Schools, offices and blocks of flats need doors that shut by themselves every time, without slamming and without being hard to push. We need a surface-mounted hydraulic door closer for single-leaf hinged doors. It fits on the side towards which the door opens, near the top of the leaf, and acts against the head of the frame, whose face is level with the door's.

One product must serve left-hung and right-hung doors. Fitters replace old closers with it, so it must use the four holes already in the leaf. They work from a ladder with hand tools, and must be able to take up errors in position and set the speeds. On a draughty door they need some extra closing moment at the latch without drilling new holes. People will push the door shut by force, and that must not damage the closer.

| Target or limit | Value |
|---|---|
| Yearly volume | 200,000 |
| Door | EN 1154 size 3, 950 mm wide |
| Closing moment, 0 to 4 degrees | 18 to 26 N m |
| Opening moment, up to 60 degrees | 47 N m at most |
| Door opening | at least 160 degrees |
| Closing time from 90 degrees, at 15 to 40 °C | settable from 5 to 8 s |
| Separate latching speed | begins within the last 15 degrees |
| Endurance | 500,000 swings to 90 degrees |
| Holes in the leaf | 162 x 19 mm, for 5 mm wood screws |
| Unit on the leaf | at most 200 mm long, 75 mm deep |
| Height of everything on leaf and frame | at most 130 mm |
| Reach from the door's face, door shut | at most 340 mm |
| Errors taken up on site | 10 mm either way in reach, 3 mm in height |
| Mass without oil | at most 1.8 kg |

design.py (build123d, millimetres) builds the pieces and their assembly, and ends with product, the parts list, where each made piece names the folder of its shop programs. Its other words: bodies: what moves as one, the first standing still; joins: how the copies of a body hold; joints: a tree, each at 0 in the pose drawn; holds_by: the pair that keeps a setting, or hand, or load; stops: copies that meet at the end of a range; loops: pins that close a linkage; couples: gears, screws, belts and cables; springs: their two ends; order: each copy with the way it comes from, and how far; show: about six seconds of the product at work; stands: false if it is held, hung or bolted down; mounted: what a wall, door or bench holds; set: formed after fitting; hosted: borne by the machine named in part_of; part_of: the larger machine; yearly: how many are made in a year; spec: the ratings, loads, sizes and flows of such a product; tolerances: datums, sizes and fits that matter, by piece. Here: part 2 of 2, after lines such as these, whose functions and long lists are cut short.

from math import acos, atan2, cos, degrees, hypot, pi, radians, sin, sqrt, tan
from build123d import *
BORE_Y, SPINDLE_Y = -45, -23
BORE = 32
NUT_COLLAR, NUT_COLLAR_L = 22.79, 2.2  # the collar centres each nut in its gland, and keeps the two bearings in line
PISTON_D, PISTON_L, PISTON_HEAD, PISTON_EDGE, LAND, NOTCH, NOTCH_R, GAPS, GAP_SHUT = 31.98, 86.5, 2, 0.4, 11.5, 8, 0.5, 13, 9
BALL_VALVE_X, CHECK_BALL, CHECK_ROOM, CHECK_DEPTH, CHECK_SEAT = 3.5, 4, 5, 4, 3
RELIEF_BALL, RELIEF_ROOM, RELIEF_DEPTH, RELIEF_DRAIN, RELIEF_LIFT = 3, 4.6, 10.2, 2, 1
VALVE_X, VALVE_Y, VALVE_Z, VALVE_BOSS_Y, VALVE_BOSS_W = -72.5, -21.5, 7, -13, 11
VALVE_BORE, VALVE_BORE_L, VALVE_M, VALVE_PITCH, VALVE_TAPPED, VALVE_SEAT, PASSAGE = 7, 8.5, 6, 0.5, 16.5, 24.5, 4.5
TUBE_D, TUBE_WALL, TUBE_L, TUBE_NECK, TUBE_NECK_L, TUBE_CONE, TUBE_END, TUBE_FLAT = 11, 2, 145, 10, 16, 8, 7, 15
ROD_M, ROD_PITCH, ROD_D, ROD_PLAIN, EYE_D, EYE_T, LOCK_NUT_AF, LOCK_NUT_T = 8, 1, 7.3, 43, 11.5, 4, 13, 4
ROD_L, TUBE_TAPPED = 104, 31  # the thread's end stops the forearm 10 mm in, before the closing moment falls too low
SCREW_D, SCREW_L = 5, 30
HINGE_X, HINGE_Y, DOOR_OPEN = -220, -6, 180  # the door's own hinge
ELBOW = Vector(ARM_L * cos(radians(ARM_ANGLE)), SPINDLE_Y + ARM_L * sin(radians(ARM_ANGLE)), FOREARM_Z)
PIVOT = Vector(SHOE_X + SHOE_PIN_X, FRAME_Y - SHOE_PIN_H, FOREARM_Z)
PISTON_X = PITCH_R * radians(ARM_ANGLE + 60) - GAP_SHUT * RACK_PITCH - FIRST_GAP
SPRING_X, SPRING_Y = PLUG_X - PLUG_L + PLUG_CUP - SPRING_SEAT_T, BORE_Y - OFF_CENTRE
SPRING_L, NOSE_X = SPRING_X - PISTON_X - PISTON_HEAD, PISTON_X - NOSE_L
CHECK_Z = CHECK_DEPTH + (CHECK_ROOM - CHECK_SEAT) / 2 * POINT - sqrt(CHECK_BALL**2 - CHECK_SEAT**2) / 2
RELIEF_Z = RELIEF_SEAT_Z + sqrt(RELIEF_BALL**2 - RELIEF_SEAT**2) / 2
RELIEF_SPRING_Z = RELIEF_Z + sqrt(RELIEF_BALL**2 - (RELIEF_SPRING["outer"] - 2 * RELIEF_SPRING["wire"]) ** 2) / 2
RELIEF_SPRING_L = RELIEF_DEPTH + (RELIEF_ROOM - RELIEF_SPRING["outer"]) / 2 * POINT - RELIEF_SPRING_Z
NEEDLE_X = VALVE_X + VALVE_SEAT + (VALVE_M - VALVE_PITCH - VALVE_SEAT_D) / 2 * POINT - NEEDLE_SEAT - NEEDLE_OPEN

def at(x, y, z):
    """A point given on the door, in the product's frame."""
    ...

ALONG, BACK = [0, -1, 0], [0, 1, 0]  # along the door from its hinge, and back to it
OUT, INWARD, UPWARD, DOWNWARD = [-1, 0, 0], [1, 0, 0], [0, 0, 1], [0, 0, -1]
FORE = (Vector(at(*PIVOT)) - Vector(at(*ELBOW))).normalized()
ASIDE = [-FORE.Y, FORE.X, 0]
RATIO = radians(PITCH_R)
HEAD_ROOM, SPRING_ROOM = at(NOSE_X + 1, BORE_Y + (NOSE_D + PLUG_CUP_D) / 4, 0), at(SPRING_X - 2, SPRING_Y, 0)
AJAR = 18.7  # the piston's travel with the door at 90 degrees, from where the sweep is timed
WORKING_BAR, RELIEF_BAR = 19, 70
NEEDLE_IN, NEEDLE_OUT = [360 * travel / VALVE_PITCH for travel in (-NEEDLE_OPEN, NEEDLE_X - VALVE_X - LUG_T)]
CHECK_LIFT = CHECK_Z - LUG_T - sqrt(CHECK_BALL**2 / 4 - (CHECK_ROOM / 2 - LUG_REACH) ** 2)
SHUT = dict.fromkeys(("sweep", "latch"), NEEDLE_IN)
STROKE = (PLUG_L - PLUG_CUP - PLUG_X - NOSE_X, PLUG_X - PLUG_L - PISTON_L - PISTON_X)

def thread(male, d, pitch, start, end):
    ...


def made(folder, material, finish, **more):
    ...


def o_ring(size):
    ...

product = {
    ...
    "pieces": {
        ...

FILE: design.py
        "Spacer": made("spacer", "cold-heading steel C10C", "zinc steel"),
        "Link": made("link", "steel DC01", "silver paint"),
        "Forearm tube": made("tube", "mild steel S235", "silver paint", threads=[thread(False, ROD_M, ROD_PITCH, [0, 0, TUBE_L], [0, 0, TUBE_L - TUBE_TAPPED])]),
        "Rod": made("rod", "cold-heading steel C10C", "zinc steel", threads=[thread(True, ROD_M, ROD_PITCH, [0, 0, ROD_PLAIN], [0, 0, ROD_L])]),
        "Shoe": made("shoe", "steel DC01", "silver paint"),

        "Plug O-ring": o_ring("31.5x2"), "Nut O-ring": o_ring("20x1.5"), "Spindle O-ring": o_ring("11.5x2"), "Valve O-ring": o_ring("4.5x1.5"),
        "Bearing cup": {"bought": "drawn cup needle bearing HK1210, 12 x 16 x 10", "material": "case-hardened sheet steel", "finish": "bright steel", "grams": 2.5},
        "Bearing needles": {"bought": "drawn cup needle bearing HK1210, 12 x 16 x 10", "material": "bearing steel 100Cr6 needles in a steel cage", "finish": "bright steel", "grams": 2.1},
        "Bush": {"bought": "sintered bronze bush 10 x 14 x 10", "material": "sintered bronze SINT-A50, oil-soaked", "finish": "bronze", "grams": 5},
        "Passage ball": {"bought": "BALL 3"}, "Check ball": {"bought": "BALL 4"}, "Relief ball": {"bought": "BALL 3"},
        "Thrust washer": {"bought": "shim ring 12 x 18 x 1, steel, DIN 988", "material": "steel strip, cold rolled", "finish": "steel", "grams": 1.1},
        "Arm screw": {"bought": "ISO7045 M6x12"}, "Elbow screw": {"bought": "ISO7045 M5x8"},
        "Elbow washer": {"bought": "large or penny washer ISO7093 M5, 15 x 1, zinc steel", "material": "zinc steel", "finish": "zinc steel", "grams": 1.2},
        "Spring washer": {"bought": "spring lock washer M6, DIN 127 B, 6.1 x 11.8 x 1.6", "material": "zinc steel", "finish": "zinc steel", "grams": 0.9},
        "Arm washer": {"bought": "large or penny washer ISO7093 M6, 18 x 1.6, zinc steel", "material": "zinc steel", "finish": "zinc steel", "grams": 2.8},
        "Rivet": {"bought": "semi-tubular rivet 4 x 10, oval head, steel, grips 7.6", "set": True, "material": "zinc steel", "finish": "zinc steel", "grams": 1.1},
        "Lock nut": {"bought": "ISO4035 M8x1"},  # with this fine pitch it is sold as ISO 8675
        "Wood screw": {"bought": "raised countersunk wood screw 5 x 30, head 10, cross recess", "material": "zinc steel", "finish": "zinc steel", "grams": 4, "hosted": True,
                       "threads": [thread(True, SCREW_D, -2.2, [0, 0, -10], [0, 0, -SCREW_L])]},
    },
    "bodies": {
        "frame": ["Shoe-1", "Shoe pin-1", "Wood screw-5", "Wood screw-6"],
        "door": ["Body-1", "Cap-1", *[f"Wood screw-{k}" for k in (1, 2, 3, 4)], *[f"Passage ball-{k}" for k in (1, 2, 3)], "Spring seat-1",
                 *[f"{name}-{k}" for name in ("End plug", "Plug O-ring", "Bearing nut", "Nut O-ring", "Bearing cup", "Spindle O-ring", "Thrust washer") for k in (1, 2)]],
        "arm": ["Pinion spindle-1", "Main arm-1", "Arm washer-1", "Spring washer-1", "Arm screw-1", "Elbow pin-1", "Spacer-1", "Elbow washer-1", "Elbow screw-1",
                "Bearing needles-1", "Bearing needles-2"],  # the needles' cages turn at about half the spindle's speed
        # Lifted off the elbow pin with its nut slack, the tube screws 10 mm in or 11 mm out; the forearm is taken as set and locked
        "forearm": ["Link-1", "Link-2", "Bush-1", "Bush-2", "Rivet-1", "Rivet-2", "Forearm tube-1", "Lock nut-1", "Rod-1"],
        "piston": ["Piston-1", "Relief seat-1", "Relief spring-1", "Outer spring-1", "Inner spring-1"],  # each spring is listed with one of its two seats
        "relief ball": ["Relief ball-1"], "check ball": ["Check ball-1"],
        "sweep needle": ["Speed valve-1", "Valve O-ring-1"], "latch needle": ["Speed valve-2", "Valve O-ring-2"],
    },
    "joins": [
        *[[f"{a}-{k}", f"{b}-{k}", how] for a, b, how in (("Bearing cup", "Bearing nut", "press"), ("Bush", "Link", "press"), ("Rivet", "Link", "stake")) for k in (1, 2)],
        *[[f"Passage ball-{k}", "Body-1", "press"] for k in (1, 2, 3)], ["Relief seat-1", "Piston-1", "press"], ["Cap-1", "Bearing nut-2", "press"],
        ["Elbow pin-1", "Main arm-1", "stake"], ["Shoe pin-1", "Shoe-1", "stake"],
        ["Rivet-1", "Forearm tube-1", "stake"], ["Rivet-2", "Rod-1", "stake"],  # pinched between the link's legs, they swivel stiffly to take up errors of height
    ],
    "joints": [
        # The door and its own hinge carry the body, and a door stop ends the swing; none of them is drawn
        {"name": "door", "type": "hinge", "on": "frame", "moves": "door", "at": at(HINGE_X, HINGE_Y, 0), "axis": DOWNWARD, "range": [0, DOOR_OPEN], "hosted": True},
        # With the arm off, the spindle's range ends where the piston meets a plug; the door uses 0 to 220 degrees of it
        {"name": "spindle", "type": "hinge", "on": "door", "moves": "arm", "at": at(0, SPINDLE_Y, 0), "axis": UPWARD, "range": [end / RATIO for end in STROKE]},
        {"name": "elbow", "type": "hinge", "on": "arm", "moves": "forearm", "at": at(*ELBOW), "axis": UPWARD},
        {"name": "piston", "type": "slide", "on": "door", "moves": "piston", "at": at(PISTON_X, BORE_Y, 0), "axis": ALONG, "range": list(STROKE)},
        {"name": "relief", "type": "slide", "on": "piston", "moves": "relief ball", "at": at(NOSE_X + RELIEF_Z, SPRING_Y, BALL_VALVE_X), "axis": ALONG, "holds_by": "load",
         "range": [0, RELIEF_LIFT]},
        {"name": "check", "type": "slide", "on": "piston", "moves": "check ball", "at": at(NOSE_X + CHECK_Z, SPRING_Y, -BALL_VALVE_X), "axis": BACK, "holds_by": "load",
         "range": [0, CHECK_LIFT]},
        *[{"name": name, "type": "screw", "on": "door", "moves": f"{name} needle", "at": at(NEEDLE_X, VALVE_Y, z), "axis": BACK, "pitch": VALVE_PITCH,
           "range": [NEEDLE_IN, NEEDLE_OUT], "holds_by": [f"Valve O-ring-{k}", "Body-1"]}
          for k, name, z in ((1, "sweep", VALVE_Z), (2, "latch", -VALVE_Z))],
    ],
    "loops": [{"between": ["forearm", "frame"], "at": at(*PIVOT), "axis": UPWARD}],
    "couples": [{"follows": "piston", "drive": "spindle", "ratio": RATIO, "between": ["Piston-1", "Pinion spindle-1"]}],
    "stops": [{"joint": "relief", "at": 0, "between": ["Relief ball-1", "Relief seat-1"]}, {"joint": "piston", "at": STROKE[0], "between": ["Piston-1", "End plug-2"]},
              *[{"joint": name, "at": NEEDLE_OUT, "between": [f"Speed valve-{k}", "Body-1"]} for k, name in ((1, "sweep"), (2, "latch"))]],
    "springs": [*[{"copy": copy, "from": ["piston", at(SPRING_X - SPRING_L, SPRING_Y, 0)], "to": ["door", at(SPRING_X, SPRING_Y, 0)]} for copy in ("Outer spring-1", "Inner spring-1")],
                {"copy": "Relief spring-1", "from": ["relief ball", at(NOSE_X + RELIEF_SPRING_Z, SPRING_Y, BALL_VALVE_X)],
                 "to": ["piston", at(NOSE_X + RELIEF_SPRING_Z + RELIEF_SPRING_L, SPRING_Y, BALL_VALVE_X)]}],

    "order": [
        {"group": "piston", "steps": [{"put": ["Piston-1"]}, *[{"put": [copy], "from": BACK, "travel": 15} for copy in ("Relief spring-1", "Relief ball-1", "Relief seat-1", "Check ball-1")]]},
        *[step for k, way, end in ((1, DOWNWARD, BACK), (2, UPWARD, ALONG)) for step in (
            {"group": f"nut {k}", "steps": [{"put": [f"Bearing nut-{k}"]}, {"put": [f"Spindle O-ring-{k}"], "from": way, "travel": 20},
                                            {"put": [f"Bearing cup-{k}", f"Bearing needles-{k}"], "from": way, "travel": 15}, {"put": [f"Nut O-ring-{k}"], "from": way, "travel": 12}]},
            {"group": f"plug {k}", "steps": [{"put": [f"End plug-{k}"]}, {"put": [f"Plug O-ring-{k}"], "from": end, "travel": 15}]},
            {"group": f"valve {k}", "steps": [{"put": [f"Speed valve-{k}"]}, {"put": [f"Valve O-ring-{k}"], "from": ALONG, "travel": 25}]})],
        {"group": "arm", "steps": [{"put": ["Main arm-1"]}, {"put": ["Elbow pin-1"], "from": UPWARD, "travel": 15}, {"put": ["Spacer-1"], "from": UPWARD, "travel": 20}]},
        {"group": "tube", "steps": [{"put": ["Forearm tube-1"]}, {"put": ["Link-1"], "from": list(-FORE), "travel": 20}, {"put": ["Rivet-1"], "from": ASIDE, "travel": 15},
                                    {"put": ["Bush-1"], "from": UPWARD, "travel": 15}]},

        {"group": "forearm", "steps": [
            {"put": ["Rod-1"]}, {"put": ["Lock nut-1"], "from": list(-FORE), "travel": 35}, {"put": ["Link-2"], "from": list(FORE), "travel": 20},
            {"put": ["Rivet-2"], "from": ASIDE, "travel": 15}, {"put": ["Bush-2"], "from": UPWARD, "travel": 15}, {"put": ["Shoe-1"], "from": INWARD, "travel": 30},
            {"put": ["Shoe pin-1"], "from": UPWARD, "travel": 25},
            {"put": ["Wood screw-6"], "from": OUT, "travel": 170}, {"put": ["Wood screw-5"], "path": [[-40, 0, 0], [0, 0, 40]]},
            {"put": ["@tube"], "from": list(-FORE), "travel": 35}]},  # spun on to length, and locked
        {"put": ["Body-1"]},
        {"put": [f"Passage ball-{k}" for k in (1, 2, 3)], "from": INWARD, "travel": 20},
        {"put": ["@piston"], "from": ALONG, "travel": 150},
        {"put": ["Pinion spindle-1"], "from": UPWARD, "travel": 60},
        *[{"put": [copy], "from": way, "travel": 25} for k, way in ((1, UPWARD), (2, DOWNWARD)) for copy in (f"Thrust washer-{k}", f"@nut {k}")],
        {"put": ["@plug 2"], "from": BACK, "travel": 30},
        {"put": ["Outer spring-1"], "from": ALONG, "travel": 140},
        {"put": ["Inner spring-1"], "from": ALONG, "travel": 140},
        {"put": ["Spring seat-1"], "from": ALONG, "travel": 30},
        {"put": ["@plug 1"], "from": ALONG, "travel": 30},  # dry, in a screwing press that holds it square against the springs
        # The air is drawn off through the two valve bores, and hydraulic oil is metered in to 95 % of the room; it isn't drawn
        {"put": ["@valve 1"], "from": BACK, "travel": 45},
        {"put": ["@valve 2"], "from": BACK, "travel": 45},
        {"put": [f"Wood screw-{k}" for k in (1, 2, 3, 4)], "from": OUT, "travel": 35},
        {"put": ["@arm"], "from": UPWARD, "travel": 15},
        {"put": ["Arm washer-1"], "from": UPWARD, "travel": 15},
        {"put": ["Spring washer-1"], "from": UPWARD, "travel": 15},
        {"put": ["Arm screw-1"], "from": UPWARD, "travel": 15},
        # The main arm is pulled 15 degrees round, and the forearm, tilted on its rivets, drops onto the elbow pin; it moves here as one with its shoe
        {"put": ["@forearm"], "from": UPWARD, "travel": 15},
        {"put": ["Elbow washer-1"], "from": UPWARD, "travel": 15},
        {"put": ["Elbow screw-1"], "from": UPWARD, "travel": 15},
        {"put": ["Cap-1"], "from": DOWNWARD, "travel": 15},
    ],
    "show": [{"move": {"door": 100}, "seconds": 1.5}, {"move": {"door": 10}, "seconds": 3.5}, {"move": {"door": 0}, "seconds": 1}],
    "spec": {
        "grams": 1500,
        "work": [{"drive": "door", "by": "arm", "out": "piston", "travel": 28.8}],
        "loads": [{"in": "Body-1", "bar": RELIEF_BAR}, {"joint": "spindle", "newton_metres": 36}],  # a door forced shut against the relief valve
        "flows": [{"of": "oil", "bar": WORKING_BAR, "in": HEAD_ROOM, "out": SPRING_ROOM, "open": {**SHUT, "latch": NEEDLE_OUT}, "shut": {**SHUT, "sweep": NEEDLE_OUT}},
                  {"of": "oil", "bar": RELIEF_BAR, "in": HEAD_ROOM, "out": SPRING_ROOM, "open": {**SHUT, "relief": RELIEF_LIFT}, "shut": SHUT},
                  {"of": "oil", "bar": 1, "in": SPRING_ROOM, "out": HEAD_ROOM, "open": {**SHUT, "check": CHECK_LIFT}, "shut": SHUT},
                  {"of": "oil", "bar": WORKING_BAR, "in": HEAD_ROOM, "out": SPRING_ROOM, "open": {**SHUT, "piston": AJAR, "sweep": NEEDLE_OUT}, "shut": {**SHUT, "piston": AJAR, "latch": NEEDLE_OUT}}],
    },
    "tolerances": {"Bearing nut": {"features": [{"at": [NUT_COLLAR / 2, 0, -NUT_COLLAR_L / 2], "size": "h7"}]},
                   "Body": {"features": [{"at": [0, BORE_Y - BORE / 2, 0], "size": "H6"}]},  # the piston seals by its fit alone: both are sorted into four grades of 0.004 and paired, for 0.032 to 0.040 of play
                   "Piston": {"features": [{"at": [0, -PISTON_D / 2, PISTON_L / 2], "size": "h6"}]}},
    "stands": False, "part_of": "door", "mounted": ["Shoe-1", "Body-1", *[f"Wood screw-{k}" for k in range(1, 7)]],
}
